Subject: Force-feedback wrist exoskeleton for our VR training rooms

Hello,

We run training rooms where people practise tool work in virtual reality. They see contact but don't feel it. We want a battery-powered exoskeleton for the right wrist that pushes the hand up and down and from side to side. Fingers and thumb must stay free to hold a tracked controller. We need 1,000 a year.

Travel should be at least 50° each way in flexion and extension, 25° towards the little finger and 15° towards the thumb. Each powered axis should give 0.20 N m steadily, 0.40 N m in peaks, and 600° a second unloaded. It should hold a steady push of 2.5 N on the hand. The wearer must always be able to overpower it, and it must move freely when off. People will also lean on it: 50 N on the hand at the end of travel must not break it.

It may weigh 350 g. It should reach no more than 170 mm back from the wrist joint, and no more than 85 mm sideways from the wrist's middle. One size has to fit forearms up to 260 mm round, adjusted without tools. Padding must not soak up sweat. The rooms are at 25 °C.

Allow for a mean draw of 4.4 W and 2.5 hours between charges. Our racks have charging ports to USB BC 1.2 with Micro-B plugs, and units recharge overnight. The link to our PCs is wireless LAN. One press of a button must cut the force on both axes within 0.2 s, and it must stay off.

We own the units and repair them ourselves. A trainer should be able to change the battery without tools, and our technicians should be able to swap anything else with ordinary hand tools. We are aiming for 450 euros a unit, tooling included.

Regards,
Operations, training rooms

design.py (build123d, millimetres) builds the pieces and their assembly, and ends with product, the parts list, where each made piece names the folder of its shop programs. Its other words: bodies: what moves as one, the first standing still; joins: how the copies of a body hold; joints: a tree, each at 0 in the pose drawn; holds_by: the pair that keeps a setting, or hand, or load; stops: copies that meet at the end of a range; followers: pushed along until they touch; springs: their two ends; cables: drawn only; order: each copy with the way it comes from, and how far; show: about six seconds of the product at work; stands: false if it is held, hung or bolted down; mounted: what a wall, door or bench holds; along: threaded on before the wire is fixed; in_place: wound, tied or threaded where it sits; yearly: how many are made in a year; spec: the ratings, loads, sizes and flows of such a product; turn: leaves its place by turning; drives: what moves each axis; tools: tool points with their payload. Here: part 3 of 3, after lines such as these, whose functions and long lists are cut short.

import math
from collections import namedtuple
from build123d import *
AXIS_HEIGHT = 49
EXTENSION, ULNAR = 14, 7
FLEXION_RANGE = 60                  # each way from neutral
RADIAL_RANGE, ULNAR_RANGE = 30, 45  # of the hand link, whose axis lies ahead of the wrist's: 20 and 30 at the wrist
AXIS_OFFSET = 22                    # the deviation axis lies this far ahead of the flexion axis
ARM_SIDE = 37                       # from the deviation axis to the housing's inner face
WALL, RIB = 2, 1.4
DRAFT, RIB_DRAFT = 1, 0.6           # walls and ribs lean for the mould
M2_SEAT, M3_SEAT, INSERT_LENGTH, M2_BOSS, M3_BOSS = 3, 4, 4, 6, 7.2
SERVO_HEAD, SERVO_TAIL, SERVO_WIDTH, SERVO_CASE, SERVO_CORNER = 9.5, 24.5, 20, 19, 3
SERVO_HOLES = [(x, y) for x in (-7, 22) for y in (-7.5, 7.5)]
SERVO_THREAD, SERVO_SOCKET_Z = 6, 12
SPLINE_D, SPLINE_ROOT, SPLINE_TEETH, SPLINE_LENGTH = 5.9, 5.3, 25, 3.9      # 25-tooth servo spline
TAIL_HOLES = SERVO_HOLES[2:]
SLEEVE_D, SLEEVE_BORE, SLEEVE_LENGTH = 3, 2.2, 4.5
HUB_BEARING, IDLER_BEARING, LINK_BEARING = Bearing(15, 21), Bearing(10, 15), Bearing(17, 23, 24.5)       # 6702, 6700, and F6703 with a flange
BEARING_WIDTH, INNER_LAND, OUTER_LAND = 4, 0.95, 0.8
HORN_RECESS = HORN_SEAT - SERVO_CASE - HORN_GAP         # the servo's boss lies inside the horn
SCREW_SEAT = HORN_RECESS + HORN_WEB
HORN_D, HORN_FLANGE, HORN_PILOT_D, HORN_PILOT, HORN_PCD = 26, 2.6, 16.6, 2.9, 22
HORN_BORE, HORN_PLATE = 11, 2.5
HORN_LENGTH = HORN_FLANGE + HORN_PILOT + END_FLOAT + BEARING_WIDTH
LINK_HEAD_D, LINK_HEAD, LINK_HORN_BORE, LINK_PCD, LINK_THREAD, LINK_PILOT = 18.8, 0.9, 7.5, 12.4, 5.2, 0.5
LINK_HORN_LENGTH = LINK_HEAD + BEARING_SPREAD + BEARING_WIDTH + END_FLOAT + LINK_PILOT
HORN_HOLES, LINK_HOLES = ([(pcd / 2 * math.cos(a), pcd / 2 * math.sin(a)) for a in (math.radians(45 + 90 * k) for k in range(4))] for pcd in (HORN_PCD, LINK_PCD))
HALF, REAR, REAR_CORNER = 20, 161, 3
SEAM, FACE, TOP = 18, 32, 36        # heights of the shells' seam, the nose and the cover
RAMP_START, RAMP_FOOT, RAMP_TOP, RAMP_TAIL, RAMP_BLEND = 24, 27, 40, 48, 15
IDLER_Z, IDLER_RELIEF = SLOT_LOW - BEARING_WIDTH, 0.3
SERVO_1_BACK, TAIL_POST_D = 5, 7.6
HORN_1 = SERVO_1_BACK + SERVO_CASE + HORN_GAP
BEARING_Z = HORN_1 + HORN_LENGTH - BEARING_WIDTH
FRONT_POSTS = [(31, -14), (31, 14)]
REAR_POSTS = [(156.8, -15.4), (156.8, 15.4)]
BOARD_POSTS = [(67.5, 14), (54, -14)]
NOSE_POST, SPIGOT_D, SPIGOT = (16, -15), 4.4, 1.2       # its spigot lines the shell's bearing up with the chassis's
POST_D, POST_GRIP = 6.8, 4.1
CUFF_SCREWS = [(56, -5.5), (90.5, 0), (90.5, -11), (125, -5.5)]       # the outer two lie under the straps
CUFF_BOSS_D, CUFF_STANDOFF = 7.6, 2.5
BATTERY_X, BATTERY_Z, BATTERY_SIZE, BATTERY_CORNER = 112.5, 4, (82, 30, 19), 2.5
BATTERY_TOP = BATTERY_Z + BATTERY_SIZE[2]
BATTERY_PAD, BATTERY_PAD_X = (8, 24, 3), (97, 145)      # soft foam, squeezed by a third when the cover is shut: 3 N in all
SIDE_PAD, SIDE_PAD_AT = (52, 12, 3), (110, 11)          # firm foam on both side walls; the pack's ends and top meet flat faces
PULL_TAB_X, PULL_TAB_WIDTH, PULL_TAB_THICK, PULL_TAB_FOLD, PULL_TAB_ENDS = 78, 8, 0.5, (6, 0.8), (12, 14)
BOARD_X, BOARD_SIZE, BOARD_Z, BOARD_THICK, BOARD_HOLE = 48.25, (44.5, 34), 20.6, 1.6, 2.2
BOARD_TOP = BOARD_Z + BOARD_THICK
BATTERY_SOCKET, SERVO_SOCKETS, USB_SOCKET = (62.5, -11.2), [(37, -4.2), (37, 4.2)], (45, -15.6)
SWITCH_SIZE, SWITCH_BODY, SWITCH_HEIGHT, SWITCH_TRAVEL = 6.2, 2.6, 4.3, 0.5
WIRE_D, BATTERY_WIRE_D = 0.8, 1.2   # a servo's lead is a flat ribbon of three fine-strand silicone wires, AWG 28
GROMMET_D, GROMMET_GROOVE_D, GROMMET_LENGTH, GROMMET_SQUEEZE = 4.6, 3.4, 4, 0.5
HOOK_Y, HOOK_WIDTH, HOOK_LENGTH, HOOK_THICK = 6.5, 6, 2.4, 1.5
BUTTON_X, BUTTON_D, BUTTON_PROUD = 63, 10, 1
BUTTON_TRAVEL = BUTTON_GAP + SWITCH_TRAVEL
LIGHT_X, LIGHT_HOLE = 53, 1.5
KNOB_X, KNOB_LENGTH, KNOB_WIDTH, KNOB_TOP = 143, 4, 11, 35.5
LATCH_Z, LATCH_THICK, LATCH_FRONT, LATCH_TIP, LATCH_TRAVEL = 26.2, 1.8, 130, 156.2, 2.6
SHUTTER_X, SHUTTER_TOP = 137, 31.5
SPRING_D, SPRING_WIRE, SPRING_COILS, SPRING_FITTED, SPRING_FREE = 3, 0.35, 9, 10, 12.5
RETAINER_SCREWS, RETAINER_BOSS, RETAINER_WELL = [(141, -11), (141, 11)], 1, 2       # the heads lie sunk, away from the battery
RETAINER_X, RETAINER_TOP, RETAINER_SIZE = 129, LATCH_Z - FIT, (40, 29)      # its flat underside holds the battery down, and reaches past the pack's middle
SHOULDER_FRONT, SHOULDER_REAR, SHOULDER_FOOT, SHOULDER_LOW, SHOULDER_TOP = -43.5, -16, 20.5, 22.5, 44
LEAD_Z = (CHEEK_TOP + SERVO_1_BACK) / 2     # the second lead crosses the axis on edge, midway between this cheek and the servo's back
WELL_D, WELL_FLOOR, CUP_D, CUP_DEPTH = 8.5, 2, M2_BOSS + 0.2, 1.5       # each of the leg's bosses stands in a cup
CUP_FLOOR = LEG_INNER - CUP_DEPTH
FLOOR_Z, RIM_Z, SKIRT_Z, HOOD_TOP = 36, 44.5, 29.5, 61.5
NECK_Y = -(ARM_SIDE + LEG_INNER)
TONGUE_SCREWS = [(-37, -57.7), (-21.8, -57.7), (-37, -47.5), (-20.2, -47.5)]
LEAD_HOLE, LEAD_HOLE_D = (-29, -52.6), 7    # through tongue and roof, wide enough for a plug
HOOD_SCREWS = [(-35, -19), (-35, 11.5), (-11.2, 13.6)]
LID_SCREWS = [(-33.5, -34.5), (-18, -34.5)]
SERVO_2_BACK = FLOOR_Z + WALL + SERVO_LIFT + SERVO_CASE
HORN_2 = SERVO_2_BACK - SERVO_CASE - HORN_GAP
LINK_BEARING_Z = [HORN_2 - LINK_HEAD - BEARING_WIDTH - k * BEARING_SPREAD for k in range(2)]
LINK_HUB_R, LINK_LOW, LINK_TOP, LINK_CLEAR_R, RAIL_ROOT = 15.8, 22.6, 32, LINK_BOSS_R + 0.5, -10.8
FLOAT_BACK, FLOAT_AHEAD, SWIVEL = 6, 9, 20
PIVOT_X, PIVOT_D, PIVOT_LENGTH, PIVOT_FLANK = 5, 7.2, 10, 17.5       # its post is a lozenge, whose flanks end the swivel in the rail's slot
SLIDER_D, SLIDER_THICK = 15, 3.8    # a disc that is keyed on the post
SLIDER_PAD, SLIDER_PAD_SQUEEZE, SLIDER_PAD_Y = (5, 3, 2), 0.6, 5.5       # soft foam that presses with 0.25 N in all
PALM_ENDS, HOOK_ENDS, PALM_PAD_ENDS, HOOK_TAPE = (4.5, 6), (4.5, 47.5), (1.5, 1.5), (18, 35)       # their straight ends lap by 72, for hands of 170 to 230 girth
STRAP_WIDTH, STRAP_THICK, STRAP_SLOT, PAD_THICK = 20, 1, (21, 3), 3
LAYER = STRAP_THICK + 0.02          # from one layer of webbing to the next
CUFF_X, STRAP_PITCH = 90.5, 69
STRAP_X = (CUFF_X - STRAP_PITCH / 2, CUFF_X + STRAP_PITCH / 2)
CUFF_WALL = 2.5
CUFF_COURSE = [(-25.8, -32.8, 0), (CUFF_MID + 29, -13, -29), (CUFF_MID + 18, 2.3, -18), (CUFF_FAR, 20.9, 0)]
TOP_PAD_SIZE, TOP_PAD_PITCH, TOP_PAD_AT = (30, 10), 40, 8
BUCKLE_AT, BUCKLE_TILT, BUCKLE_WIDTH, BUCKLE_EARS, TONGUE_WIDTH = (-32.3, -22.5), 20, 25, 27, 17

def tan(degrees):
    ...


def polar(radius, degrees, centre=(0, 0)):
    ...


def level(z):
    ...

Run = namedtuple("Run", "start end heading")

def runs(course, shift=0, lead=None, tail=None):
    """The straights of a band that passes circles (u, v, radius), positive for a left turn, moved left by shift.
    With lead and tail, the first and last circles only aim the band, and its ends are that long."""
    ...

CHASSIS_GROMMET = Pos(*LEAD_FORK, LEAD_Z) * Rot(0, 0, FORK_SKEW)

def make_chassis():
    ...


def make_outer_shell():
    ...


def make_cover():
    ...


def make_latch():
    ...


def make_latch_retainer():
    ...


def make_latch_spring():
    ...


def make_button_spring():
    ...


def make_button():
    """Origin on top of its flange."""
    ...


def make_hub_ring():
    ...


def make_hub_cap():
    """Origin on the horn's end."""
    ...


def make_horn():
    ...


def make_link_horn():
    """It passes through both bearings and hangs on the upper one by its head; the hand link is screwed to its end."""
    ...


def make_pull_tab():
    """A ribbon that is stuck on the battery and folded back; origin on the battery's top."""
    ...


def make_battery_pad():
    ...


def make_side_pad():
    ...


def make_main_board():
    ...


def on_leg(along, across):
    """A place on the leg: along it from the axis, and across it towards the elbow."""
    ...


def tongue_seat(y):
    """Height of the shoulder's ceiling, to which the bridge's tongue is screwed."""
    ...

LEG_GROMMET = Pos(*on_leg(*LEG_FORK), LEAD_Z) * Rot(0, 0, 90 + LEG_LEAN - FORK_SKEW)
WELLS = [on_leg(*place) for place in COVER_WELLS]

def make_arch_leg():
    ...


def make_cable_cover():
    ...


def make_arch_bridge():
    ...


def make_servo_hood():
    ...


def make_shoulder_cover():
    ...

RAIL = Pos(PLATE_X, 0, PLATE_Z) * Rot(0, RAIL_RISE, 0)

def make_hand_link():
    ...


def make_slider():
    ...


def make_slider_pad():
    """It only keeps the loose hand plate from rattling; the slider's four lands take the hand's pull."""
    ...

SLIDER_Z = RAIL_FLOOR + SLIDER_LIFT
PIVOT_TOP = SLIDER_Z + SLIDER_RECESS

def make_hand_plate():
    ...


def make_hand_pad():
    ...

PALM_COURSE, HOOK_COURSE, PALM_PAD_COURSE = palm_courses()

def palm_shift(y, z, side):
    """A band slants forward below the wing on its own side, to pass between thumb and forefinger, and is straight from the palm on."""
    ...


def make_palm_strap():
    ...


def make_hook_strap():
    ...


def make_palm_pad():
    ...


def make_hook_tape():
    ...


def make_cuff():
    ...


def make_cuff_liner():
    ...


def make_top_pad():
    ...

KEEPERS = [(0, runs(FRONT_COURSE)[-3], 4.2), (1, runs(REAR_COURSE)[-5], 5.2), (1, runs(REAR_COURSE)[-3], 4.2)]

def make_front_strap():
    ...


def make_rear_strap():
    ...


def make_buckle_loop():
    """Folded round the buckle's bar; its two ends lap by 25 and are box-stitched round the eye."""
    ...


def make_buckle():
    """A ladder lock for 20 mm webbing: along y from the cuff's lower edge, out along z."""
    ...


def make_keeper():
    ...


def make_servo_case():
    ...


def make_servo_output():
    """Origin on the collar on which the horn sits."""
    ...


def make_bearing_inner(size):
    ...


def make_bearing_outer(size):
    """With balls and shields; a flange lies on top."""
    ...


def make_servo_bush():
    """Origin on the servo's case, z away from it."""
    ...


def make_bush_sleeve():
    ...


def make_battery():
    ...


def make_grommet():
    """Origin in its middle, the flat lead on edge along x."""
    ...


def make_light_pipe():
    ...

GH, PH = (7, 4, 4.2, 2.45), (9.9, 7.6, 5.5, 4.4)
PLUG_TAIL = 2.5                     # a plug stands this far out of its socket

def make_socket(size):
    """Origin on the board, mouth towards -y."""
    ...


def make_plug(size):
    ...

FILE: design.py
def make_usb_socket():
    """USB Micro-B, mouth towards -y."""
    with BuildPart() as socket:
        with BuildSketch(Plane.XZ.offset(3.6)) as shell:
            Polygon((-3.75, 0), (3.75, 0), (3.75, 1.6), (2.9, 2.45), (-2.9, 2.45), (-3.75, 1.6), align=None)
        extrude(amount=-5.2)
        with BuildSketch(Plane.XZ.offset(3.6)):
            add(shell.sketch_local)
            offset(amount=-0.3)
            with Locations((0, 0.9)):
                Rectangle(5, 0.6, mode=Mode.SUBTRACT)
        extrude(amount=-3.5, mode=Mode.SUBTRACT)
    return socket.part


def make_switch_body():
    with BuildPart() as body:
        Box(SWITCH_SIZE, SWITCH_SIZE, SWITCH_BODY, align=(Align.CENTER, Align.CENTER, Align.MIN))
        with Locations((0, 0, SWITCH_BODY)):
            Hole(1.53, 1.5)
    return body.part


def make_switch_plunger():
    with BuildPart() as plunger:
        Cylinder(1.5, SWITCH_HEIGHT - SWITCH_BODY + 1.5 - SWITCH_TRAVEL, align=(Align.CENTER, Align.CENTER, Align.MAX))
    return plunger.part


def make_insert(d):
    with BuildPart() as insert:
        with BuildSketch():
            Circle(d / 2 + 0.5)
            Circle(d / 2, mode=Mode.SUBTRACT)
        extrude(amount=-INSERT_LENGTH)
    return insert.part


def make_screw(d, length, head):
    """head: its outline (radius, z) from the shank outward, with z = 0 on the face that bears, or on top of a sunk head."""
    top = head[-1][1]
    with BuildPart() as screw:
        with BuildSketch(Plane.XZ):
            Polygon((0, -length), (0.38 * d, -length), (d / 2, 0.12 * d - length), *head, (0, top), align=None)
        revolve(axis=Axis.Z)
        with BuildSketch(level(top)):
            if head in (BUTTON_M3, FLANGED_M3, SUNK_M2, SUNK_M3):
                RegularPolygon(0.33 * d, 6, major_radius=False)
            else:
                Rectangle(d, 0.25 * d)
                Rectangle(0.25 * d, d)
        extrude(amount=-0.38 * d, mode=Mode.SUBTRACT)
    return screw.part


PAN_M2 = [(1, 0), (2, 0), (2, 0.7), (1.7, 1.25), (1.2, 1.6)]
SUNK_M2 = [(1, -1.24), (2.24, 0)]
SUNK_M3 = [(1.5, -1.86), (3.36, 0)]
BUTTON_M3 = [(1.5, 0), (2.85, 0), (2.85, 0.25), (2.6, 0.66), (2, 1.25), (1.25, 1.65)]
FLANGED_M3 = [(1.5, 0), (3.45, 0), (3.45, 0.6), (2.6, 0.6), (2, 1.25), (1.25, 1.65)]

# ================================================================ Places
WRIST = Pos(0, 0, AXIS_HEIGHT)
THUMB_SIDE = Plane.XZ.offset(ARM_SIDE).location
FOREARM = WRIST * THUMB_SIDE
ARCH = WRIST * Rot(0, EXTENSION, 0)
LEG = ARCH * THUMB_SIDE
LINK = ARCH * Pos(-AXIS_OFFSET, 0, 0) * Rot(0, 0, -ULNAR)
PLATE = LINK * RAIL
PIVOT = PLATE * Pos(PIVOT_X, 0, 0)
FLIP = Rot(180, 0, 0)
SERVO_1 = FOREARM * Pos(0, 0, SERVO_1_BACK)
SERVO_2 = ARCH * Plane((-AXIS_OFFSET, 0, SERVO_2_BACK), x_dir=(0, -1, 0), z_dir=(0, 0, -1)).location
HORNS = [LEG * Pos(0, 0, HORN_1), LINK * Pos(0, 0, HORN_2) * FLIP]
BUSHES = [face * Pos(x, y, 0) for face in (SERVO_1 * FLIP, SERVO_2 * Pos(0, 0, SERVO_CASE)) for x, y in TAIL_HOLES]
LINK_BEARINGS = [ARCH * Pos(-AXIS_OFFSET, 0, LINK_BEARING_Z[0]), ARCH * Pos(-AXIS_OFFSET, 0, LINK_BEARING_Z[1] + BEARING_WIDTH) * FLIP]
SIDE_PADS = [FOREARM * Pos(SIDE_PAD_AT[0], s * (HALF - WALL - (SEAM - SIDE_PAD_AT[1]) * tan(DRAFT)), SIDE_PAD_AT[1]) * Rot(s * (90 - DRAFT), 0, 0) for s in (-1, 1)]
SHELL_POSTS = [*((x, y, BOARD_TOP) for x, y in FRONT_POSTS), *((x, y, SEAM) for x, y in REAR_POSTS), (*NOSE_POST, SEAM + SPIGOT)]
PALM_TAIL = runs(HOOK_COURSE, 0, *HOOK_ENDS)[-1].end
HOOKS = PLATE * Pos(palm_shift(*PALM_TAIL, 1), PALM_TAIL[0] + HOOK_TAPE[1] / 2 + 1, PALM_TAIL[1] + STRAP_THICK / 2)
SPRING_Z = LATCH_Z + LATCH_THICK + SPRING_D / 2 + 0.1
BATTERY_PLUG = FOREARM * Pos(*BATTERY_SOCKET, BOARD_TOP) * Rot(0, 0, 90)
BOARD_PLUGS = [FOREARM * Pos(x, y, BOARD_TOP) * Rot(0, 0, -90) for x, y in SERVO_SOCKETS]
CASE_PLUGS = [servo * Pos(SERVO_TAIL - GH[3], 0, SERVO_SOCKET_Z - GH[2] / 2) * Rot(0, 0, 90) for servo in (SERVO_1, SERVO_2)]
GROMMETS = [FOREARM * CHASSIS_GROMMET, LEG * LEG_GROMMET]


def on_run(run, x, along, left=0):
    """A place on a straight of a band about the forearm: y along the band, z to its right."""
    y, z = polar(left, run.heading + 90, polar(along, run.heading, run.start))
    return WRIST * Plane((x, y, z), x_dir=(-1, 0, 0), z_dir=(0, *polar(1, run.heading - 90))).location


if __name__ == "__main__":
    servo_case, servo_output, servo_bush, bush_sleeve = make_servo_case(), make_servo_output(), make_servo_bush(), make_bush_sleeve()
    link_outer, link_inner = make_bearing_outer(LINK_BEARING), make_bearing_inner(LINK_BEARING)
    buckle, keeper, buckle_loop = make_buckle(), make_keeper(), make_buckle_loop()
    top_pad, slider_pad, battery_pad, side_pad = make_top_pad(), make_slider_pad(), make_battery_pad(), make_side_pad()
    servo_socket, servo_plug, grommet = make_socket(GH), make_plug(GH), make_grommet()
    insert_m2, insert_m3 = make_insert(2), make_insert(3)
    sunk_5, sunk_6, sunk_8 = (make_screw(2, length, SUNK_M2) for length in (5, 6, 8))
    pan_6, pan_8, pan_12 = (make_screw(2, length, PAN_M2) for length in (6, 8, 12))
    cuff_screw, tongue_screw = make_screw(3, 6, BUTTON_M3), make_screw(3, 8, BUTTON_M3)
    centre_screw = make_screw(3, 6, FLANGED_M3)
    assembly = Compound(children=[
        FOREARM * make_chassis(),  # Chassis-1
        FOREARM * make_outer_shell(),  # Outer shell-1
        FOREARM * make_cover(),  # Cover-1
        FOREARM * make_latch(),  # Latch-1
        FOREARM * Pos(0, 0, RETAINER_TOP) * FLIP * make_latch_retainer(),  # Latch retainer-1
        FOREARM * Pos(SHUTTER_X - SPRING_FITTED, 0, SPRING_Z) * Rot(0, 90, 0) * make_latch_spring(),  # Latch spring-1
        FOREARM * Pos(BUTTON_X, 0, FACE - WALL) * make_button(),  # Button-1
        FOREARM * Pos(BUTTON_X, 0, BOARD_TOP + SWITCH_BODY) * make_button_spring(),  # Button spring-1
        FOREARM * Pos(LIGHT_X, 0, FACE) * make_light_pipe(),  # Light pipe-1
        FOREARM * Pos(0, 0, BEARING_Z) * make_hub_ring(),  # Hub ring-1
        FOREARM * Pos(0, 0, BEARING_Z) * make_bearing_outer(HUB_BEARING),  # Hub bearing outer-1
        FOREARM * Pos(0, 0, BEARING_Z) * make_bearing_inner(HUB_BEARING),  # Hub bearing inner-1
        FOREARM * Pos(0, 0, IDLER_Z) * make_bearing_outer(IDLER_BEARING),  # Idler bearing outer-1
        FOREARM * Pos(0, 0, IDLER_Z) * make_bearing_inner(IDLER_BEARING),  # Idler bearing inner-1
        *[place * link_outer for place in LINK_BEARINGS],  # Link bearing outer
        *[place * link_inner for place in LINK_BEARINGS],  # Link bearing inner
        HORNS[0] * Pos(0, 0, HORN_LENGTH) * make_hub_cap(),  # Hub cap-1
        *[FOREARM * Pos(x, 0, WALL) * battery_pad for x in BATTERY_PAD_X],  # Battery pad
        *[place * side_pad for place in SIDE_PADS],  # Side pad
        FOREARM * Pos(BATTERY_X, 0, BATTERY_Z) * make_battery(),  # Battery-1
        FOREARM * Pos(PULL_TAB_X, 0, BATTERY_TOP) * make_pull_tab(),  # Pull tab-1
        FOREARM * Pos(0, 0, BOARD_Z) * make_main_board(),  # Main board-1
        FOREARM * Pos(BUTTON_X, 0, BOARD_TOP) * make_switch_body(),  # Switch body-1
        FOREARM * Pos(BUTTON_X, 0, BOARD_TOP + SWITCH_HEIGHT) * make_switch_plunger(),  # Switch plunger-1
        FOREARM * Pos(*USB_SOCKET, BOARD_Z) * Rot(0, 180, 0) * make_usb_socket(),  # USB socket-1
        BATTERY_PLUG * make_socket(PH),  # Battery socket-1
        BATTERY_PLUG * make_plug(PH),  # Battery plug-1
        *[place * servo_socket for place in BOARD_PLUGS],  # Servo socket
        *[place * servo_plug for place in BOARD_PLUGS + CASE_PLUGS],  # Servo plug
        *[place * grommet for place in GROMMETS],  # Grommet
        *[place * servo_case for place in (SERVO_1, SERVO_2)],  # Servo case
        *[place * Pos(0, 0, HORN_RECESS) * servo_output for place in HORNS],  # Servo output
        *[place * servo_bush for place in BUSHES],  # Servo bush
        *[place * bush_sleeve for place in BUSHES],  # Bush sleeve
        HORNS[0] * make_horn(),  # Horn-1
        HORNS[1] * make_link_horn(),  # Link horn-1
        LEG * make_arch_leg(),  # Arch leg-1
        LEG * make_cable_cover(),  # Cable cover-1
        ARCH * make_arch_bridge(),  # Arch bridge-1
        ARCH * make_servo_hood(),  # Servo hood-1
        ARCH * make_shoulder_cover(),  # Shoulder cover-1
        LINK * make_hand_link(),  # Hand link-1
        PIVOT * Pos(0, 0, SLIDER_Z) * make_slider(),  # Slider-1
        *[PIVOT * Pos(0, s * SLIDER_PAD_Y, PIVOT_TOP - SLIDER_PAD[2]) * slider_pad for s in (-1, 1)],  # Slider pad
        PLATE * make_hand_plate(),  # Hand plate-1
        PLATE * make_hand_pad(),  # Hand pad-1
        PLATE * make_palm_strap(),  # Palm strap-1
        PLATE * make_hook_strap(),  # Hook strap-1
        PLATE * make_palm_pad(),  # Palm pad-1
        HOOKS * make_hook_tape(),  # Hook tape-1
        WRIST * make_cuff(),  # Cuff-1
        WRIST * make_cuff_liner(),  # Cuff liner-1
        *[on_run(runs(CUFF_COURSE)[-1], CUFF_X + s * TOP_PAD_PITCH / 2, TOP_PAD_AT, -CUFF_WALL / 2) * top_pad for s in (-1, 1)],  # Top pad
        WRIST * Pos(STRAP_X[0], 0, 0) * make_front_strap(),  # Front strap-1
        WRIST * Pos(STRAP_X[1], 0, 0) * make_rear_strap(),  # Rear strap-1
        *[WRIST * Pos(x, 0, 0) * buckle_loop for x in STRAP_X],  # Buckle loop
        *[on_run(Run(BUCKLE_AT, None, BUCKLE_TILT - 90), x, 0) * buckle for x in STRAP_X],  # Buckle
        *[on_run(run, STRAP_X[strap], along, LAYER / 2) * keeper for strap, run, along in KEEPERS],  # Keeper
        *[FOREARM * Pos(x, y, -CUFF_STANDOFF) * FLIP * insert_m3 for x, y in CUFF_SCREWS],  # Cuff insert
        *[FOREARM * Pos(x, y, -CUFF_STANDOFF - CUFF_WALL) * FLIP * cuff_screw for x, y in CUFF_SCREWS],  # Cuff screw
        *[FOREARM * Pos(x, y, BOARD_Z) * insert_m2 for x, y in BOARD_POSTS],  # Board insert
        *[FOREARM * Pos(x, y, BOARD_TOP) * pan_6 for x, y in BOARD_POSTS],  # Board screw
        *[FOREARM * Pos(x, y, z) * FLIP * insert_m2 for x, y, z in SHELL_POSTS],  # Shell insert
        *[FOREARM * Pos(x, y, z - POST_GRIP) * FLIP * pan_8 for x, y, z in SHELL_POSTS],  # Shell screw
        *[FOREARM * Pos(x, y, RETAINER_TOP + RETAINER_BOSS) * FLIP * insert_m2 for x, y in RETAINER_SCREWS],  # Retainer insert
        *[FOREARM * Pos(x, y, BATTERY_TOP + RETAINER_WELL) * FLIP * sunk_6 for x, y in RETAINER_SCREWS],  # Retainer screw
        *[place * Pos(0, 0, SLEEVE_LENGTH) * pan_8 for place in BUSHES],  # Servo screw
        *[HORNS[0] * Pos(x, y, HORN_FLANGE + HORN_PLATE) * sunk_5 for x, y in HORN_HOLES],  # Horn screw
        *[LINK * Pos(x, y, LINK_LOW) * FLIP * sunk_8 for x, y in LINK_HOLES],  # Link screw
        *[place * Pos(0, 0, SCREW_SEAT) * centre_screw for place in HORNS],  # Centre screw
        *[LEG * Pos(x, y, CUP_FLOOR) * FLIP * insert_m2 for x, y in WELLS],  # Leg insert
        *[LEG * Pos(x, y, CUP_FLOOR - WELL_FLOOR) * FLIP * pan_6 for x, y in WELLS],  # Cable cover screw
        *[ARCH * Pos(x, y, tongue_seat(y) - 0.04) * insert_m3 for x, y in TONGUE_SCREWS],  # Tongue insert
        *[ARCH * Pos(x, y, SHOULDER_TOP - 0.01) * tongue_screw for x, y in TONGUE_SCREWS],  # Tongue screw
        *[ARCH * Pos(x, y, RIM_Z) * FLIP * insert_m2 for x, y in HOOD_SCREWS + LID_SCREWS],  # Hood insert
        *[ARCH * Pos(x, y, FLOOR_Z) * FLIP * pan_12 for x, y in HOOD_SCREWS + LID_SCREWS],  # Hood screw
        PIVOT * Pos(0, 0, PIVOT_TOP) * insert_m3,  # Plate insert-1
        PIVOT * Pos(0, 0, SLIDER_Z + SLIDER_THICK) * make_screw(3, 6, SUNK_M3),  # Slider screw-1
    ])


# ================================================================ Product
def copies(name, last, first=1):
    return [f"{name}-{k}" for k in range(first, last + 1)]


def spot(place, x=0, y=0, z=0):
    return [round(v, 3) for v in (place * Pos(x, y, z)).position]


def way(place, x=0, y=0, z=1):
    return [round(v, 5) for v in (Vector((place * Pos(x, y, z)).position) - place.position).normalized()]


def route(body, place, *stations):
    """Places of a lead on one body, each with its heading."""
    return [(body, Vector(spot(place, *at)), Vector(way(place, *heading))) for at, heading in stations]


def lead(d, stations, flat=False):
    """Three wires, plus, minus and signal, in a bundle or as a flat ribbon, which stands on edge wherever it runs square to the flexion axis."""
    wires, side, last = ([], [], []), Plane((0, 0, 0), z_dir=stations[0][2]).x_dir, stations[0][2]
    for k, (body, at, heading) in enumerate(stations):
        if last.get_angle(heading) > 1:
            side = side.rotate(Axis((0, 0, 0), last.cross(heading)), last.get_angle(heading))
        if flat and abs(heading.Y) < 0.01 and 0 < k < len(stations) - 1:
            side = Vector(0, math.copysign(1, side.Y), 0)
        for n, wire in enumerate(wires):
            aside = side * (n - 1) if flat else side.rotate(Axis((0, 0, 0), heading), 120 * n) * 0.6
            wire.append([body, [round(v, 2) for v in at + aside * d], list(heading)])
        last = heading
    return [{"d": d, "finish": f"{colour} rubber", "through": wire} for colour, wire in zip(("black", "red", "white"), wires)]


def put(names, place, heading, travel, **more):
    return {"put": [names] if isinstance(names, str) else names, "from": way(place, *heading), "travel": travel, **more}


def made(name, material, finish, **more):
    return {name: {"folder": name.lower().replace(" ", "_"), "material": material, "finish": finish, **more}}


def tapped(d, pitch, start, end, male=False):
    return {"male": male, "d": d, "pitch": pitch, "from": list(start), "to": list(end)}


BLACK, WEBBING, FOAM = "#262927 plastic", "#121412 fabric", "black foam"
SERVO = "bus servo 34 x 20 x 26, coreless motor, 77:1 spur gears, 12-bit encoder, GH socket, 11.1 V 0.8 A, 0.2 N m rated"
BEARINGS = (("Hub", "6702", HUB_BEARING, 2.1, 1.3), ("Idler", "6700", IDLER_BEARING, 1.2, 0.7), ("Link", "F6703", LINK_BEARING, 2.8, 1.5))       # with the grams of each ring
BUSH = "flanged rubber bush 5 x 3, 70 Shore A, with bonded brass sleeve for M2"
STRAPS = ("Front strap-1", "Rear strap-1")
SWITCH = "tactile switch 6.2 x 6.2, normally open, 32 V 50 mA, 3 N"
UP, DOWN, OUT, AHEAD, BEHIND = (0, 0, 1), (0, 0, -1), (0, 1, 0), (-1, 0, 0), (1, 0, 0)
GH_TAIL, PH_TAIL, GH_Z, PH_Z = GH[3] + PLUG_TAIL, PH[3] + PLUG_TAIL, BOARD_TOP + GH[2] / 2, BOARD_TOP + PH[2] / 2
NOTCH_LEAD_X = BOARD_X - BOARD_SIZE[0] / 2 + 3.2
FROM_BOARD = [route("forearm", FOREARM, ((x - GH_TAIL, y, GH_Z), AHEAD), ((NOTCH_LEAD_X, y, BOARD_Z + 0.5), DOWN)) for x, y in SERVO_SOCKETS]
FIRST_LEAD = [*FROM_BOARD[0], *route("forearm", FOREARM,
    ((NOTCH_LEAD_X + 4, -6.5, 12), (1, -0.4, -0.3)),
    ((41, -4, 12.5), (0.1, 1, 0.3)),
    ((35, 0, SERVO_1_BACK + SERVO_SOCKET_Z - 1), (-1, 0, 0.3)),
    ((SERVO_TAIL + PLUG_TAIL, 0, SERVO_1_BACK + SERVO_SOCKET_Z), AHEAD))]
# The second lead: a service loop under the board, the free bow between the grommets, and the climb to its servo's plug
SECOND_LEAD = [
    *FROM_BOARD[1],
    *route("forearm", FOREARM,
           ((33, 2.5, 11), (1, -0.6, -0.5)),
           ((44, -6, 7.5), BEHIND),
           ((50, 0, 6), OUT),
           ((42, 5.5, 4.5), (-1, -0.1, -0.1))),
    *route("forearm", GROMMETS[0], *(((s * GROMMET_LENGTH / 2, 0, 0), AHEAD) for s in (1, -1))),
    *route("forearm", FOREARM, ((12.6, -1.8, LEAD_Z), (-1, 0.07, 0))),
    *route("arch", LEG, ((*on_leg(7.2, -3.2), LEAD_Z), (*on_leg(1, -0.1), 0))),
    *route("arch", GROMMETS[1], *(((s * GROMMET_LENGTH / 2, 0, 0), BEHIND) for s in (-1, 1))),
    *route("arch", LEG, ((-22, 25, 10), (-1, 0.8, 1.2))),
    *route("arch", ARCH,
           ((*LEAD_HOLE, FLOOR_Z - 1), UP),
           ((*LEAD_HOLE, SHOULDER_TOP - 1), UP),
           ((LEAD_HOLE[0] + 1, NECK_Y - 2, SHOULDER_TOP + 6), (0.2, 1, 0)),
           ((-24.5, -34.5, SERVO_2_BACK - SERVO_SOCKET_Z + 1), (0.4, 1, -0.3)),
           ((-AXIS_OFFSET, -SERVO_TAIL - PLUG_TAIL, SERVO_2_BACK - SERVO_SOCKET_Z), OUT))]

product = {
    "name": "DK2 haptic wrist exoskeleton",
    "yearly": 1000,
    "pieces": {
        **made("Chassis", "PA6-GF30", BLACK),
        **made("Outer shell", "PC-ABS", BLACK),
        **made("Cover", "PC-ABS", BLACK),
        **made("Latch", "acetal (POM)", BLACK),
        **made("Latch retainer", "ABS", BLACK),
        **made("Latch spring", "stainless steel 304", "stainless steel"),
        **made("Button", "ABS", BLACK),
        **made("Button spring", "stainless steel 304", "stainless steel"),
        **made("Hub ring", "aluminium 6061-T6", "#262927 anodised aluminium"),
        **made("Hub cap", "TPU", BLACK),
        **made("Horn", "aluminium 6061-T6", "black anodised aluminium", threads=[tapped(2, 0.4, (x, y, HORN_FLANGE), (x, y, 0)) for x, y in HORN_HOLES]),
        **made("Link horn", "aluminium 6061-T6", "black anodised aluminium", threads=[tapped(2, 0.4, (x, y, LINK_HORN_LENGTH), (x, y, LINK_HORN_LENGTH - LINK_THREAD)) for x, y in LINK_HOLES]),
        **made("Pull tab", "fabric", WEBBING),
        **made("Battery pad", "foam", FOAM),        # open-cell polyurethane, 8 kPa at a third; the skin pads are closed-cell EVA
        **made("Side pad", "foam", FOAM),           # closed-cell EVA
        **made("Main board", "FR4", "green"),
        **made("Arch leg", "PA6-GF30", BLACK),
        **made("Cable cover", "PA6-GF30", BLACK),
        **made("Arch bridge", "PA6-GF30", BLACK),
        **made("Servo hood", "PC-ABS", BLACK),
        **made("Shoulder cover", "PC-ABS", BLACK),
        **made("Hand link", "PA6-GF30", BLACK),
        **made("Slider", "PA6-GF30", BLACK),
        **made("Slider pad", "foam", FOAM),         # open-cell polyurethane with a slip film, 8 kPa at a third
        **made("Hand plate", "PA6-GF30", BLACK),
        **made("Hand pad", "foam", FOAM),
        **made("Palm strap", "fabric", WEBBING),    # nylon tape whose whole outer face is loop; the other straps are TPU-coated polyester
        **made("Hook strap", "fabric", WEBBING),
        **made("Hook tape", "fabric", WEBBING),
        **made("Palm pad", "silicone", "black rubber"),
        **made("Cuff", "PA6-GF30", BLACK),
        **made("Cuff liner", "foam", FOAM),
        **made("Top pad", "foam", FOAM),
        **made("Front strap", "fabric", WEBBING),
        **made("Rear strap", "fabric", WEBBING),
        **made("Buckle loop", "fabric", WEBBING),
        "Servo case": {"bought": SERVO, "finish": "black plastic", "grams": 26,
                       "threads": [tapped(2, 0.4, (x, y, z), (x, y, abs(z - SERVO_THREAD))) for x, y in SERVO_HOLES for z in (0, SERVO_CASE)]},
        "Servo output": {"bought": SERVO, "finish": "steel", "material": "steel C45", "grams": 3, "threads": [tapped(3, 0.5, (0, 0, SPLINE_LENGTH), (0, 0, SPLINE_LENGTH - 8))]},
        **{f"{name} bearing {ring}": {"bought": f"ball bearing {number} ZZ, {size.bore} x {size.d} x {BEARING_WIDTH}", "finish": "steel", "material": "bearing steel 100Cr6", "grams": grams}
           for name, number, size, *masses in BEARINGS for ring, grams in zip(("outer", "inner"), masses)},
        "Servo bush": {"bought": BUSH, "finish": "black rubber", "material": "rubber NBR", "grams": 0.06},
        "Bush sleeve": {"bought": BUSH, "finish": "brass", "material": "brass C360", "grams": 0.12},
        "Battery": {"bought": "lithium polymer battery pack 3S 11.1 V 1240 mAh 5 A with protection circuit, cell balancer and thermistor", "finish": "blue plastic", "grams": 95},
        "Battery socket": {"bought": "JST PH socket S3B-PH-SM4-TB, 2 A", "finish": "white plastic", "material": "PA6", "grams": 0.4},
        "Battery plug": {"bought": "JST PH plug PHR-3, 2 A", "finish": "white plastic", "material": "PA6", "grams": 0.2},
        "Servo socket": {"bought": "JST GH socket SM03B-GHS-TB, 1 A", "finish": "white plastic", "material": "PA6", "grams": 0.2},
        "Servo plug": {"bought": "JST GH plug GHR-03V-S, 1 A", "finish": "white plastic", "material": "PA6", "grams": 0.1},
        "USB socket": {"bought": "USB Micro-B socket 5 V 1.8 A", "finish": "nickel", "material": "stainless steel 304", "grams": 0.3},
        "Switch body": {"bought": SWITCH, "finish": "steel", "grams": 0.05},
        "Switch plunger": {"bought": SWITCH, "finish": "black plastic", "grams": 0.01},
        "Grommet": {"bought": "slit cable grommet for flat cable 0.8 x 2.4, for a 3.4 hole in a 1.5 panel", "finish": "black rubber", "material": "silicone", "grams": 0.05},
        "Light pipe": {"bought": "light pipe 2 x 8.5 with head", "finish": "clear", "material": "PC", "grams": 0.04},
        "Buckle": {"bought": "ladder-lock buckle for 20 mm webbing", "finish": "#1a1c1a plastic", "material": "acetal (POM)", "grams": 1.5},
        "Keeper": {"bought": "sliding strap keeper for 20 mm webbing", "finish": BLACK, "material": "acetal (POM)", "grams": 0.7},
        "Centre screw": {"bought": "flanged button head screw ISO 7380-2 M3x6 with locking patch", "finish": "blackened steel", "material": "bolt steel 23MnB4", "threads": [tapped(3, 0.5, (0, 0, 0), (0, 0, -6), True)]},
        **{f"{name} insert": {"bought": "INSERT M3x4"} for name in ("Cuff", "Tongue", "Plate")},
        **{f"{name} insert": {"bought": "INSERT M2x4"} for name in ("Board", "Shell", "Retainer", "Leg", "Hood")},
        # The servo, horn, link, cable cover, tongue and slider screws carry reversing loads, and are bought with a nylon locking patch
        **{f"{name} screw": {"bought": size, "finish": "blackened steel"} for name, size in (
            ("Cuff", "ISO7380 M3x6"), ("Board", "ISO7045 M2x6"), ("Shell", "ISO7045 M2x8"), ("Retainer", "ISO10642 M2x6"), ("Servo", "ISO7045 M2x8"), ("Horn", "ISO10642 M2x5"),
            ("Link", "ISO10642 M2x8"), ("Cable cover", "ISO7045 M2x6"), ("Tongue", "ISO7380 M3x8"), ("Hood", "ISO7045 M2x12"), ("Slider", "ISO10642 M3x6"))},
    },
    "bodies": {
        "forearm": ["Chassis-1"],       # with the cover, which swings up on its hooks and comes off once the latch is drawn back
        "arch": ["Servo output-1", "Horn-1", "Centre screw-1", "Hub bearing inner-1", "Idler bearing inner-1", "Hub cap-1", "Arch leg-1", "Cable cover-1", "Arch bridge-1", "Servo hood-1", "Shoulder cover-1",
                 "Servo case-2", "Servo plug-4", "Grommet-2", *copies("Servo bush", 4, 3), *copies("Bush sleeve", 4, 3), *copies("Servo screw", 4, 3), *copies("Link bearing outer", 2), *copies("Horn screw", 4),
                 *copies("Leg insert", 3), *copies("Cable cover screw", 3), *copies("Tongue insert", 4), *copies("Tongue screw", 4), *copies("Hood insert", 5), *copies("Hood screw", 5)],
        "hand link": ["Servo output-2", "Link horn-1", "Centre screw-2", *copies("Link bearing inner", 2), "Hand link-1", *copies("Link screw", 4)],
        "hand plate": ["Slider-1", *copies("Slider pad", 2), "Hand plate-1", "Hand pad-1", "Palm strap-1", "Hook strap-1", "Palm pad-1", "Hook tape-1", "Plate insert-1", "Slider screw-1"],
        "latch": ["Latch-1"],
        "button": ["Button-1"],
        "switch": ["Switch plunger-1"],
    },
    "joins": [
        *[[insert, host, "press"] for inserts, host in (
            (copies("Cuff insert", 4) + copies("Board insert", 2), "Chassis-1"), (copies("Shell insert", 5), "Outer shell-1"), (copies("Retainer insert", 2), "Cover-1"),
            (copies("Tongue insert", 4), "Arch bridge-1"), (copies("Hood insert", 3), "Servo hood-1"), (copies("Hood insert", 5, 4), "Shoulder cover-1"),
            (copies("Leg insert", 3), "Arch leg-1"), (["Plate insert-1"], "Hand plate-1")) for insert in inserts],
        ["Hub ring-1", "Outer shell-1", "glue"], ["Hub bearing outer-1", "Hub ring-1", "glue"], ["Light pipe-1", "Outer shell-1", "glue"], ["Hub cap-1", "Horn-1", "snap"],
        ["Idler bearing outer-1", "Chassis-1", "glue"],
        *[[ring, host, "glue"] for name, host in (("outer", "Arch bridge-1"), ("inner", "Link horn-1")) for ring in copies(f"Link bearing {name}", 2)],
        *[[bush, host, "press"] for bush, host in zip(copies("Servo bush", 4), ["Chassis-1"] * 2 + ["Arch bridge-1"] * 2)],
        *[[part, "Main board-1", "solder"] for part in ("Switch body-1", "USB socket-1", "Battery socket-1", *copies("Servo socket", 2))],
        ["Battery plug-1", "Battery socket-1", "press"],
        # The servo plugs latch in their sockets
        *[[plug, socket, "press"] for plug, socket in zip(copies("Servo plug", 4), copies("Servo socket", 2) + copies("Servo case", 2))],
        ["Grommet-1", "Chassis-1", "clamp"], ["Grommet-2", "Cable cover-1", "clamp"],
        *[[pad, "Chassis-1", "glue"] for pad in copies("Battery pad", 2) + copies("Side pad", 2)], ["Pull tab-1", "Battery-1", "glue"],
        *[[pad, "Slider-1", "glue"] for pad in copies("Slider pad", 2)],
        ["Hand pad-1", "Hand plate-1", "glue"], *[[pad, "Cuff-1", "glue"] for pad in ("Cuff liner-1", *copies("Top pad", 2))],
        ["Palm pad-1", "Palm strap-1", "sew"], ["Hook tape-1", "Hook strap-1", "sew"],
        ["Palm strap-1", "Hand plate-1", "sew"], ["Hook strap-1", "Hand plate-1", "sew"],
        *[join for k, strap in enumerate(STRAPS, 1) for join in ([strap, "Cuff-1", "sew"], [f"Buckle loop-{k}", f"Buckle-{k}", "sew"])],
        *[[f"Keeper-{k}", STRAPS[strap], "sew"] for k, (strap, _, _) in enumerate(KEEPERS, 1)],
    ],

    "joints": [
        {"name": "flexion", "type": "hinge", "on": "forearm", "moves": "arch", "at": spot(FOREARM, 0, 0, BEARING_Z), "axis": [0, 1, 0],
         "range": [-FLEXION_RANGE - EXTENSION, FLEXION_RANGE - EXTENSION]},
        {"name": "deviation", "type": "hinge", "on": "arch", "moves": "hand link", "at": spot(LINK, 0, 0, HORN_2), "axis": way(ARCH),
         "range": [ULNAR - ULNAR_RANGE, ULNAR + RADIAL_RANGE]},
        {"name": "float", "type": "turn-slide", "on": "hand link", "moves": "hand plate", "at": spot(PIVOT), "axis": way(PLATE, *AHEAD), "about": way(PLATE),
         "range": {"slide": [-FLOAT_BACK, FLOAT_AHEAD], "turn": [-SWIVEL, SWIVEL]}, "holds_by": ["Slider pad-1", "Hand link-1"]},
        {"name": "latch", "type": "slide", "on": "forearm", "moves": "latch", "at": spot(FOREARM, KNOB_X, 0, LATCH_Z), "axis": list(AHEAD), "range": [0, LATCH_TRAVEL]},
        {"name": "button", "type": "slide", "on": "forearm", "moves": "button", "at": spot(FOREARM, BUTTON_X, 0, FACE), "axis": list(OUT), "range": [0, BUTTON_TRAVEL]},
        {"name": "switch", "type": "slide", "on": "forearm", "moves": "switch", "at": spot(FOREARM, BUTTON_X, 0, BOARD_TOP), "axis": list(OUT), "range": [0, SWITCH_TRAVEL]},
    ],
    "followers": [{"joint": "switch", "between": ["Switch plunger-1", "Button-1"], "toward": -1}],
    "stops": [
        *[{"joint": f"float.{move}", "at": end, "between": ["Hand plate-1", "Hand link-1"]} for move, ends in (("slide", (-FLOAT_BACK, FLOAT_AHEAD)), ("turn", (-SWIVEL, SWIVEL))) for end in ends],
        *[{"joint": "latch", "at": end, "between": ["Latch-1", "Cover-1"]} for end in (0, LATCH_TRAVEL)],
        {"joint": "button", "at": 0, "between": ["Button-1", "Outer shell-1"]},       # at its other end the switch bottoms
        {"joint": "switch", "at": SWITCH_TRAVEL, "between": ["Switch plunger-1", "Switch body-1"]},
    ],
    "springs": [
        {"copy": "Latch spring-1", "from": ["forearm", spot(FOREARM, SHUTTER_X - SPRING_FITTED, 0, SPRING_Z)], "to": ["latch", spot(FOREARM, SHUTTER_X, 0, SPRING_Z)]},
        {"copy": "Button spring-1", "from": ["forearm", spot(FOREARM, BUTTON_X, 0, BOARD_TOP + SWITCH_BODY)], "to": ["button", spot(FOREARM, BUTTON_X, 0, TOP + BUTTON_PROUD - WALL)]},
    ],
    "drives": [{"joint": joint, "by": [f"Servo case-{k}", f"Servo output-{k}"], "rated": 0.2, "peak": 0.4, "speed": 600, "brake": False} for k, joint in ((1, "flexion"), (2, "deviation"))],
    "tools": [{"on": "Hand plate-1", "at": spot(PLATE), "payload_kg": 0.25}],
    # Rails. Battery: 11.1 V, 1.8 A peak, by the battery lead (plus, minus, thermistor) and a slow 2 A fuse. The pack stays plugged in.
    #   Charge: 5 V, 1.2 A, from the USB socket through the soft-starting, current-limited switch U9 to the step-up charger U7, which gives the pack 0.4 A and reads its thermistor.
    #     The port detector U8 closes U9 only on a charger or a charging port (USB BC 1.2, 1.5 A). A plain PC port carries data, and feeds under 1 mA and 1.1 uF.
    #   Standby: 3.3 V, 10 uA, from the regulator U5, for the on/off latch U6. Each press of the button SW1 turns the latch over; the controller can only clear it.
    #   Motor rail: 11.1 V, 1.6 A peak, from the fuse through the load switch Q1, which closes only while the latch is on and the controller asks for it.
    #   Logic: 3.3 V, 0.4 A, from the step-down converter U2, which the latch enables, for the radio controller U1, the bus buffer U3 and the status light.
    #   So one press cuts both drives and the controller within 0.1 s, and they stay off; after the next the controller starts afresh, with the motor rail off.
    # Servo 1 (flexion) and servo 2 (deviation): rated for 0.8 A peak each, but the controller limits servo 2 to what gives 0.24 N m; with driver, encoder, current and temperature sensor in the case;
    #   each has a three-core lead (motor rail, bus, ground) from its 1 A socket on top of the board, with a plug at both ends. There is no brake and no fan.
    # The second lead crosses the flexion axis behind the servo, on edge in a chamber 3.4 high, between two grommets that stand in line with it.
    #   Its free length of 52 clears both faces by 0.5 and only bends, its thin way, to R 10 at the least (13 thicknesses).
    "cables": [
        *lead(BATTERY_WIRE_D, route("forearm", FOREARM,
            ((73, -BATTERY_SOCKET[1], BATTERY_TOP), (1, 0, 0.7)),
            ((79, -BATTERY_SOCKET[1], PH_Z), BEHIND),
            ((89.5, 0, PH_Z), (0, -1, 0)),
            ((79, BATTERY_SOCKET[1], PH_Z), AHEAD),
            ((BATTERY_SOCKET[0] + PH_TAIL, BATTERY_SOCKET[1], PH_Z), AHEAD))),
        *lead(WIRE_D, FIRST_LEAD, flat=True),
        *lead(WIRE_D, SECOND_LEAD, flat=True),
    ],
    "order": [
        put("Chassis-1", FOREARM, UP, 30),
        put(copies("Cuff insert", 4), FOREARM, DOWN, 8),
        put(copies("Board insert", 2), FOREARM, UP, 8),
        put(["Idler bearing outer-1", "Idler bearing inner-1"], FOREARM, UP, 25),
        *[put([f"Servo bush-{k}", f"Bush sleeve-{k}"], FOREARM, UP, 25) for k in (1, 2)],
        {"group": "hood", "steps": [put("Servo hood-1", ARCH, UP, 20), put(copies("Hood insert", 3), ARCH, DOWN, 8)]},
        {"group": "shoulder cover", "steps": [put("Shoulder cover-1", ARCH, UP, 20), put(copies("Hood insert", 5, 4), ARCH, DOWN, 8)]},
        {"group": "bridge", "steps": [
            put("Arch bridge-1", ARCH, UP, 20),
            put(copies("Tongue insert", 4), ARCH, UP, 10),
            put(["Link bearing outer-1", "Link bearing inner-1"], ARCH, UP, 15),
            put("Link horn-1", ARCH, UP, 25),
            put(["Link bearing outer-2", "Link bearing inner-2"], ARCH, DOWN, 15),      # the horn lines both up while the compound cures
            *[put([f"Servo bush-{k}", f"Bush sleeve-{k}"], ARCH, UP, 15) for k in (3, 4)],
            put(["Servo case-2", "Servo output-2"], ARCH, UP, 30),
            put("Centre screw-2", ARCH, DOWN, 15),
            put(copies("Servo screw", 4, 3), ARCH, DOWN, 15),
            {"put": ["Servo plug-4"], "path": [[0, -GH[1], 0], [20 * v for v in way(ARCH)]]}]},
        {"group": "hand plate", "steps": [
            put("Hand plate-1", PLATE, UP, 20),
            put("Plate insert-1", PLATE, UP, 8),
            put("Hand pad-1", PLATE, DOWN, 12)]},
        {"group": "slider", "steps": [put("Slider-1", PLATE, UP, 10), put(copies("Slider pad", 2), PLATE, DOWN, 5)]},
        {"group": "hand link", "steps": [
            put("Hand link-1", LINK, UP, 20),
            put(["@hand plate"], PLATE, DOWN, 15),
            put(["@slider"], PLATE, UP, 10),
            put("Slider screw-1", PLATE, UP, 12)]},
        {"group": "cheek", "steps": [put("Cable cover-1", LEG, DOWN, 15), put("Grommet-2", LEG, UP, 10)]},
        {"group": "arch", "steps": [
            put("Arch leg-1", LEG, UP, 30),
            put(copies("Leg insert", 3), LEG, DOWN, 8),
            put("Horn-1", LEG, DOWN, 35),
            put(copies("Horn screw", 4), LEG, UP, 10),
            put(["@bridge"], ARCH, OUT, 30),
            put(copies("Tongue screw", 4), ARCH, UP, 12),
            put(["Servo case-1", "Servo output-1"], LEG, DOWN, 30),
            put("Centre screw-1", LEG, UP, 15),
            put(["@cheek"], LEG, DOWN, 15),
            put(copies("Cable cover screw", 3), LEG, DOWN, 12),
            put(["@hood"], ARCH, UP, 20),
            put(["@shoulder cover"], ARCH, UP, 15),
            put(copies("Hood screw", 5), ARCH, DOWN, 20)]},
        put(["@arch"], FOREARM, UP, 120),
        put(copies("Servo screw", 2), FOREARM, DOWN, 12),
        put("Grommet-1", FOREARM, UP, 25),
        put("Servo plug-3", FOREARM, BEHIND, 8),
        {"group": "board", "steps": [
            put("Main board-1", FOREARM, UP, 10),
            put(["Switch body-1", "Switch plunger-1"], FOREARM, UP, 8),
            put(["Battery socket-1", *copies("Servo socket", 2)], FOREARM, UP, 8),
            put("USB socket-1", FOREARM, DOWN, 8)]},
        put(["@board"], FOREARM, UP, 20),
        put(copies("Board screw", 2), FOREARM, UP, 12),
        {"put": copies("Servo plug", 2), "path": [[-GH[1], 0, 0], [15 * v for v in way(FOREARM)]]},
        put(copies("Battery pad", 2), FOREARM, UP, 30),
        put(copies("Side pad", 2), FOREARM, UP, 30),
        put("Battery plug-1", FOREARM, BEHIND, 15),
        put("Battery-1", FOREARM, UP, 30),
        put("Pull tab-1", FOREARM, UP, 10),
        put("Button spring-1", FOREARM, UP, 12),
        {"group": "cover", "steps": [put("Cover-1", FOREARM, UP, 20), put(copies("Retainer insert", 2), FOREARM, DOWN, 8)]},
        {"group": "hub", "steps": [put("Hub ring-1", FOREARM, UP, 10), put(["Hub bearing outer-1", "Hub bearing inner-1"], FOREARM, DOWN, 10)]},
        {"group": "shell", "steps": [
            put("Outer shell-1", FOREARM, UP, 20),
            put(copies("Shell insert", 5), FOREARM, DOWN, 12),
            put(["@hub"], FOREARM, DOWN, 20),
            put("Light pipe-1", FOREARM, UP, 12),
            put(["@cover"], FOREARM, (1, 0, 0.25), 20, turn={"at": spot(FOREARM, RAMP_TOP, 0, FACE + HOOK_THICK), "axis": [0, 0, -1], "angle": 8}),
            put("Latch-1", FOREARM, DOWN, 20),
            put("Latch spring-1", FOREARM, DOWN, 16),
            put("Latch retainer-1", FOREARM, DOWN, 12),
            put(copies("Retainer screw", 2), FOREARM, DOWN, 14),
            put("Button-1", FOREARM, DOWN, 22)]},
        put(["@shell"], FOREARM, UP, 30),
        put(copies("Shell screw", 5), FOREARM, DOWN, 30),
        put("Hub cap-1", FOREARM, UP, 10),
        put(["@hand link"], ARCH, DOWN, 12),
        put(copies("Link screw", 4), ARCH, DOWN, 15),
        *[step for k in (1, 2) for step in (
            {"group": f"buckle {k}", "steps": [put(f"Buckle-{k}", WRIST, OUT, 10), {"put": [f"Buckle loop-{k}"], "in_place": "threaded"}]}, put([f"@buckle {k}"], WRIST, OUT, 15))],
        {"group": "cuff", "steps": [
            put("Cuff-1", WRIST, OUT, 20),
            put("Cuff liner-1", WRIST, (0, 1, -0.3), 45),
            put(copies("Top pad", 2), WRIST, DOWN, 8)]},
        put(["@cuff"], WRIST, OUT, 20),
        put(copies("Cuff screw", 4), WRIST, OUT, 15),
        *[{"put": [strap], "in_place": "threaded"} for strap in STRAPS],
        *[{"put": [f"Keeper-{k}"], "along": STRAPS[strap]} for k, (strap, _, _) in enumerate(KEEPERS, 1)],
        *[{"put": [strap], "in_place": "threaded"} for strap in ("Palm strap-1", "Hook strap-1")],
        put("Palm pad-1", PLATE, AHEAD, 30),
        put("Hook tape-1", PLATE, AHEAD, 30),
    ],
    "show": [
        {"move": {"button": BUTTON_TRAVEL}, "seconds": 0.3},
        {"move": {"button": 0}, "light": True, "seconds": 0.3},
        {"move": {"flexion": -60, "float.slide": 3}, "seconds": 1.2},
        {"move": {"flexion": 35, "float.slide": -3}, "seconds": 1.4},
        {"move": {"flexion": -EXTENSION, "deviation": ULNAR - 40, "float.slide": 3.5, "float.turn": 14}, "seconds": 1},
        {"move": {"deviation": ULNAR + 22, "float.slide": 1, "float.turn": -8}, "seconds": 1},
        {"move": {"flexion": 0, "deviation": 0, "float.slide": 0, "float.turn": 0}, "seconds": 0.8},
    ],
    "stands": False,
    "mounted": ["Cuff-1"],      # it is worn: the wearer's forearm holds the cuff by its two straps
    "spec": {"grams": 350, "volts": 11.1, "watts": 4.4, "run_hours": 2.5,        # the power is the mean draw
             # The drives' peak torque, and the wearer's push on the hand plate at the end of a range, which the stops and the four bearings take
             "loads": [{"joint": "flexion", "newton_metres": 0.4}, {"joint": "deviation", "newton_metres": 0.4},
                       *[{"on": "Hand plate-1", "newtons": 50, "way": way(PLATE, *heading), "at": spot(PLATE)} for heading in (DOWN, UP, OUT)]]},
}
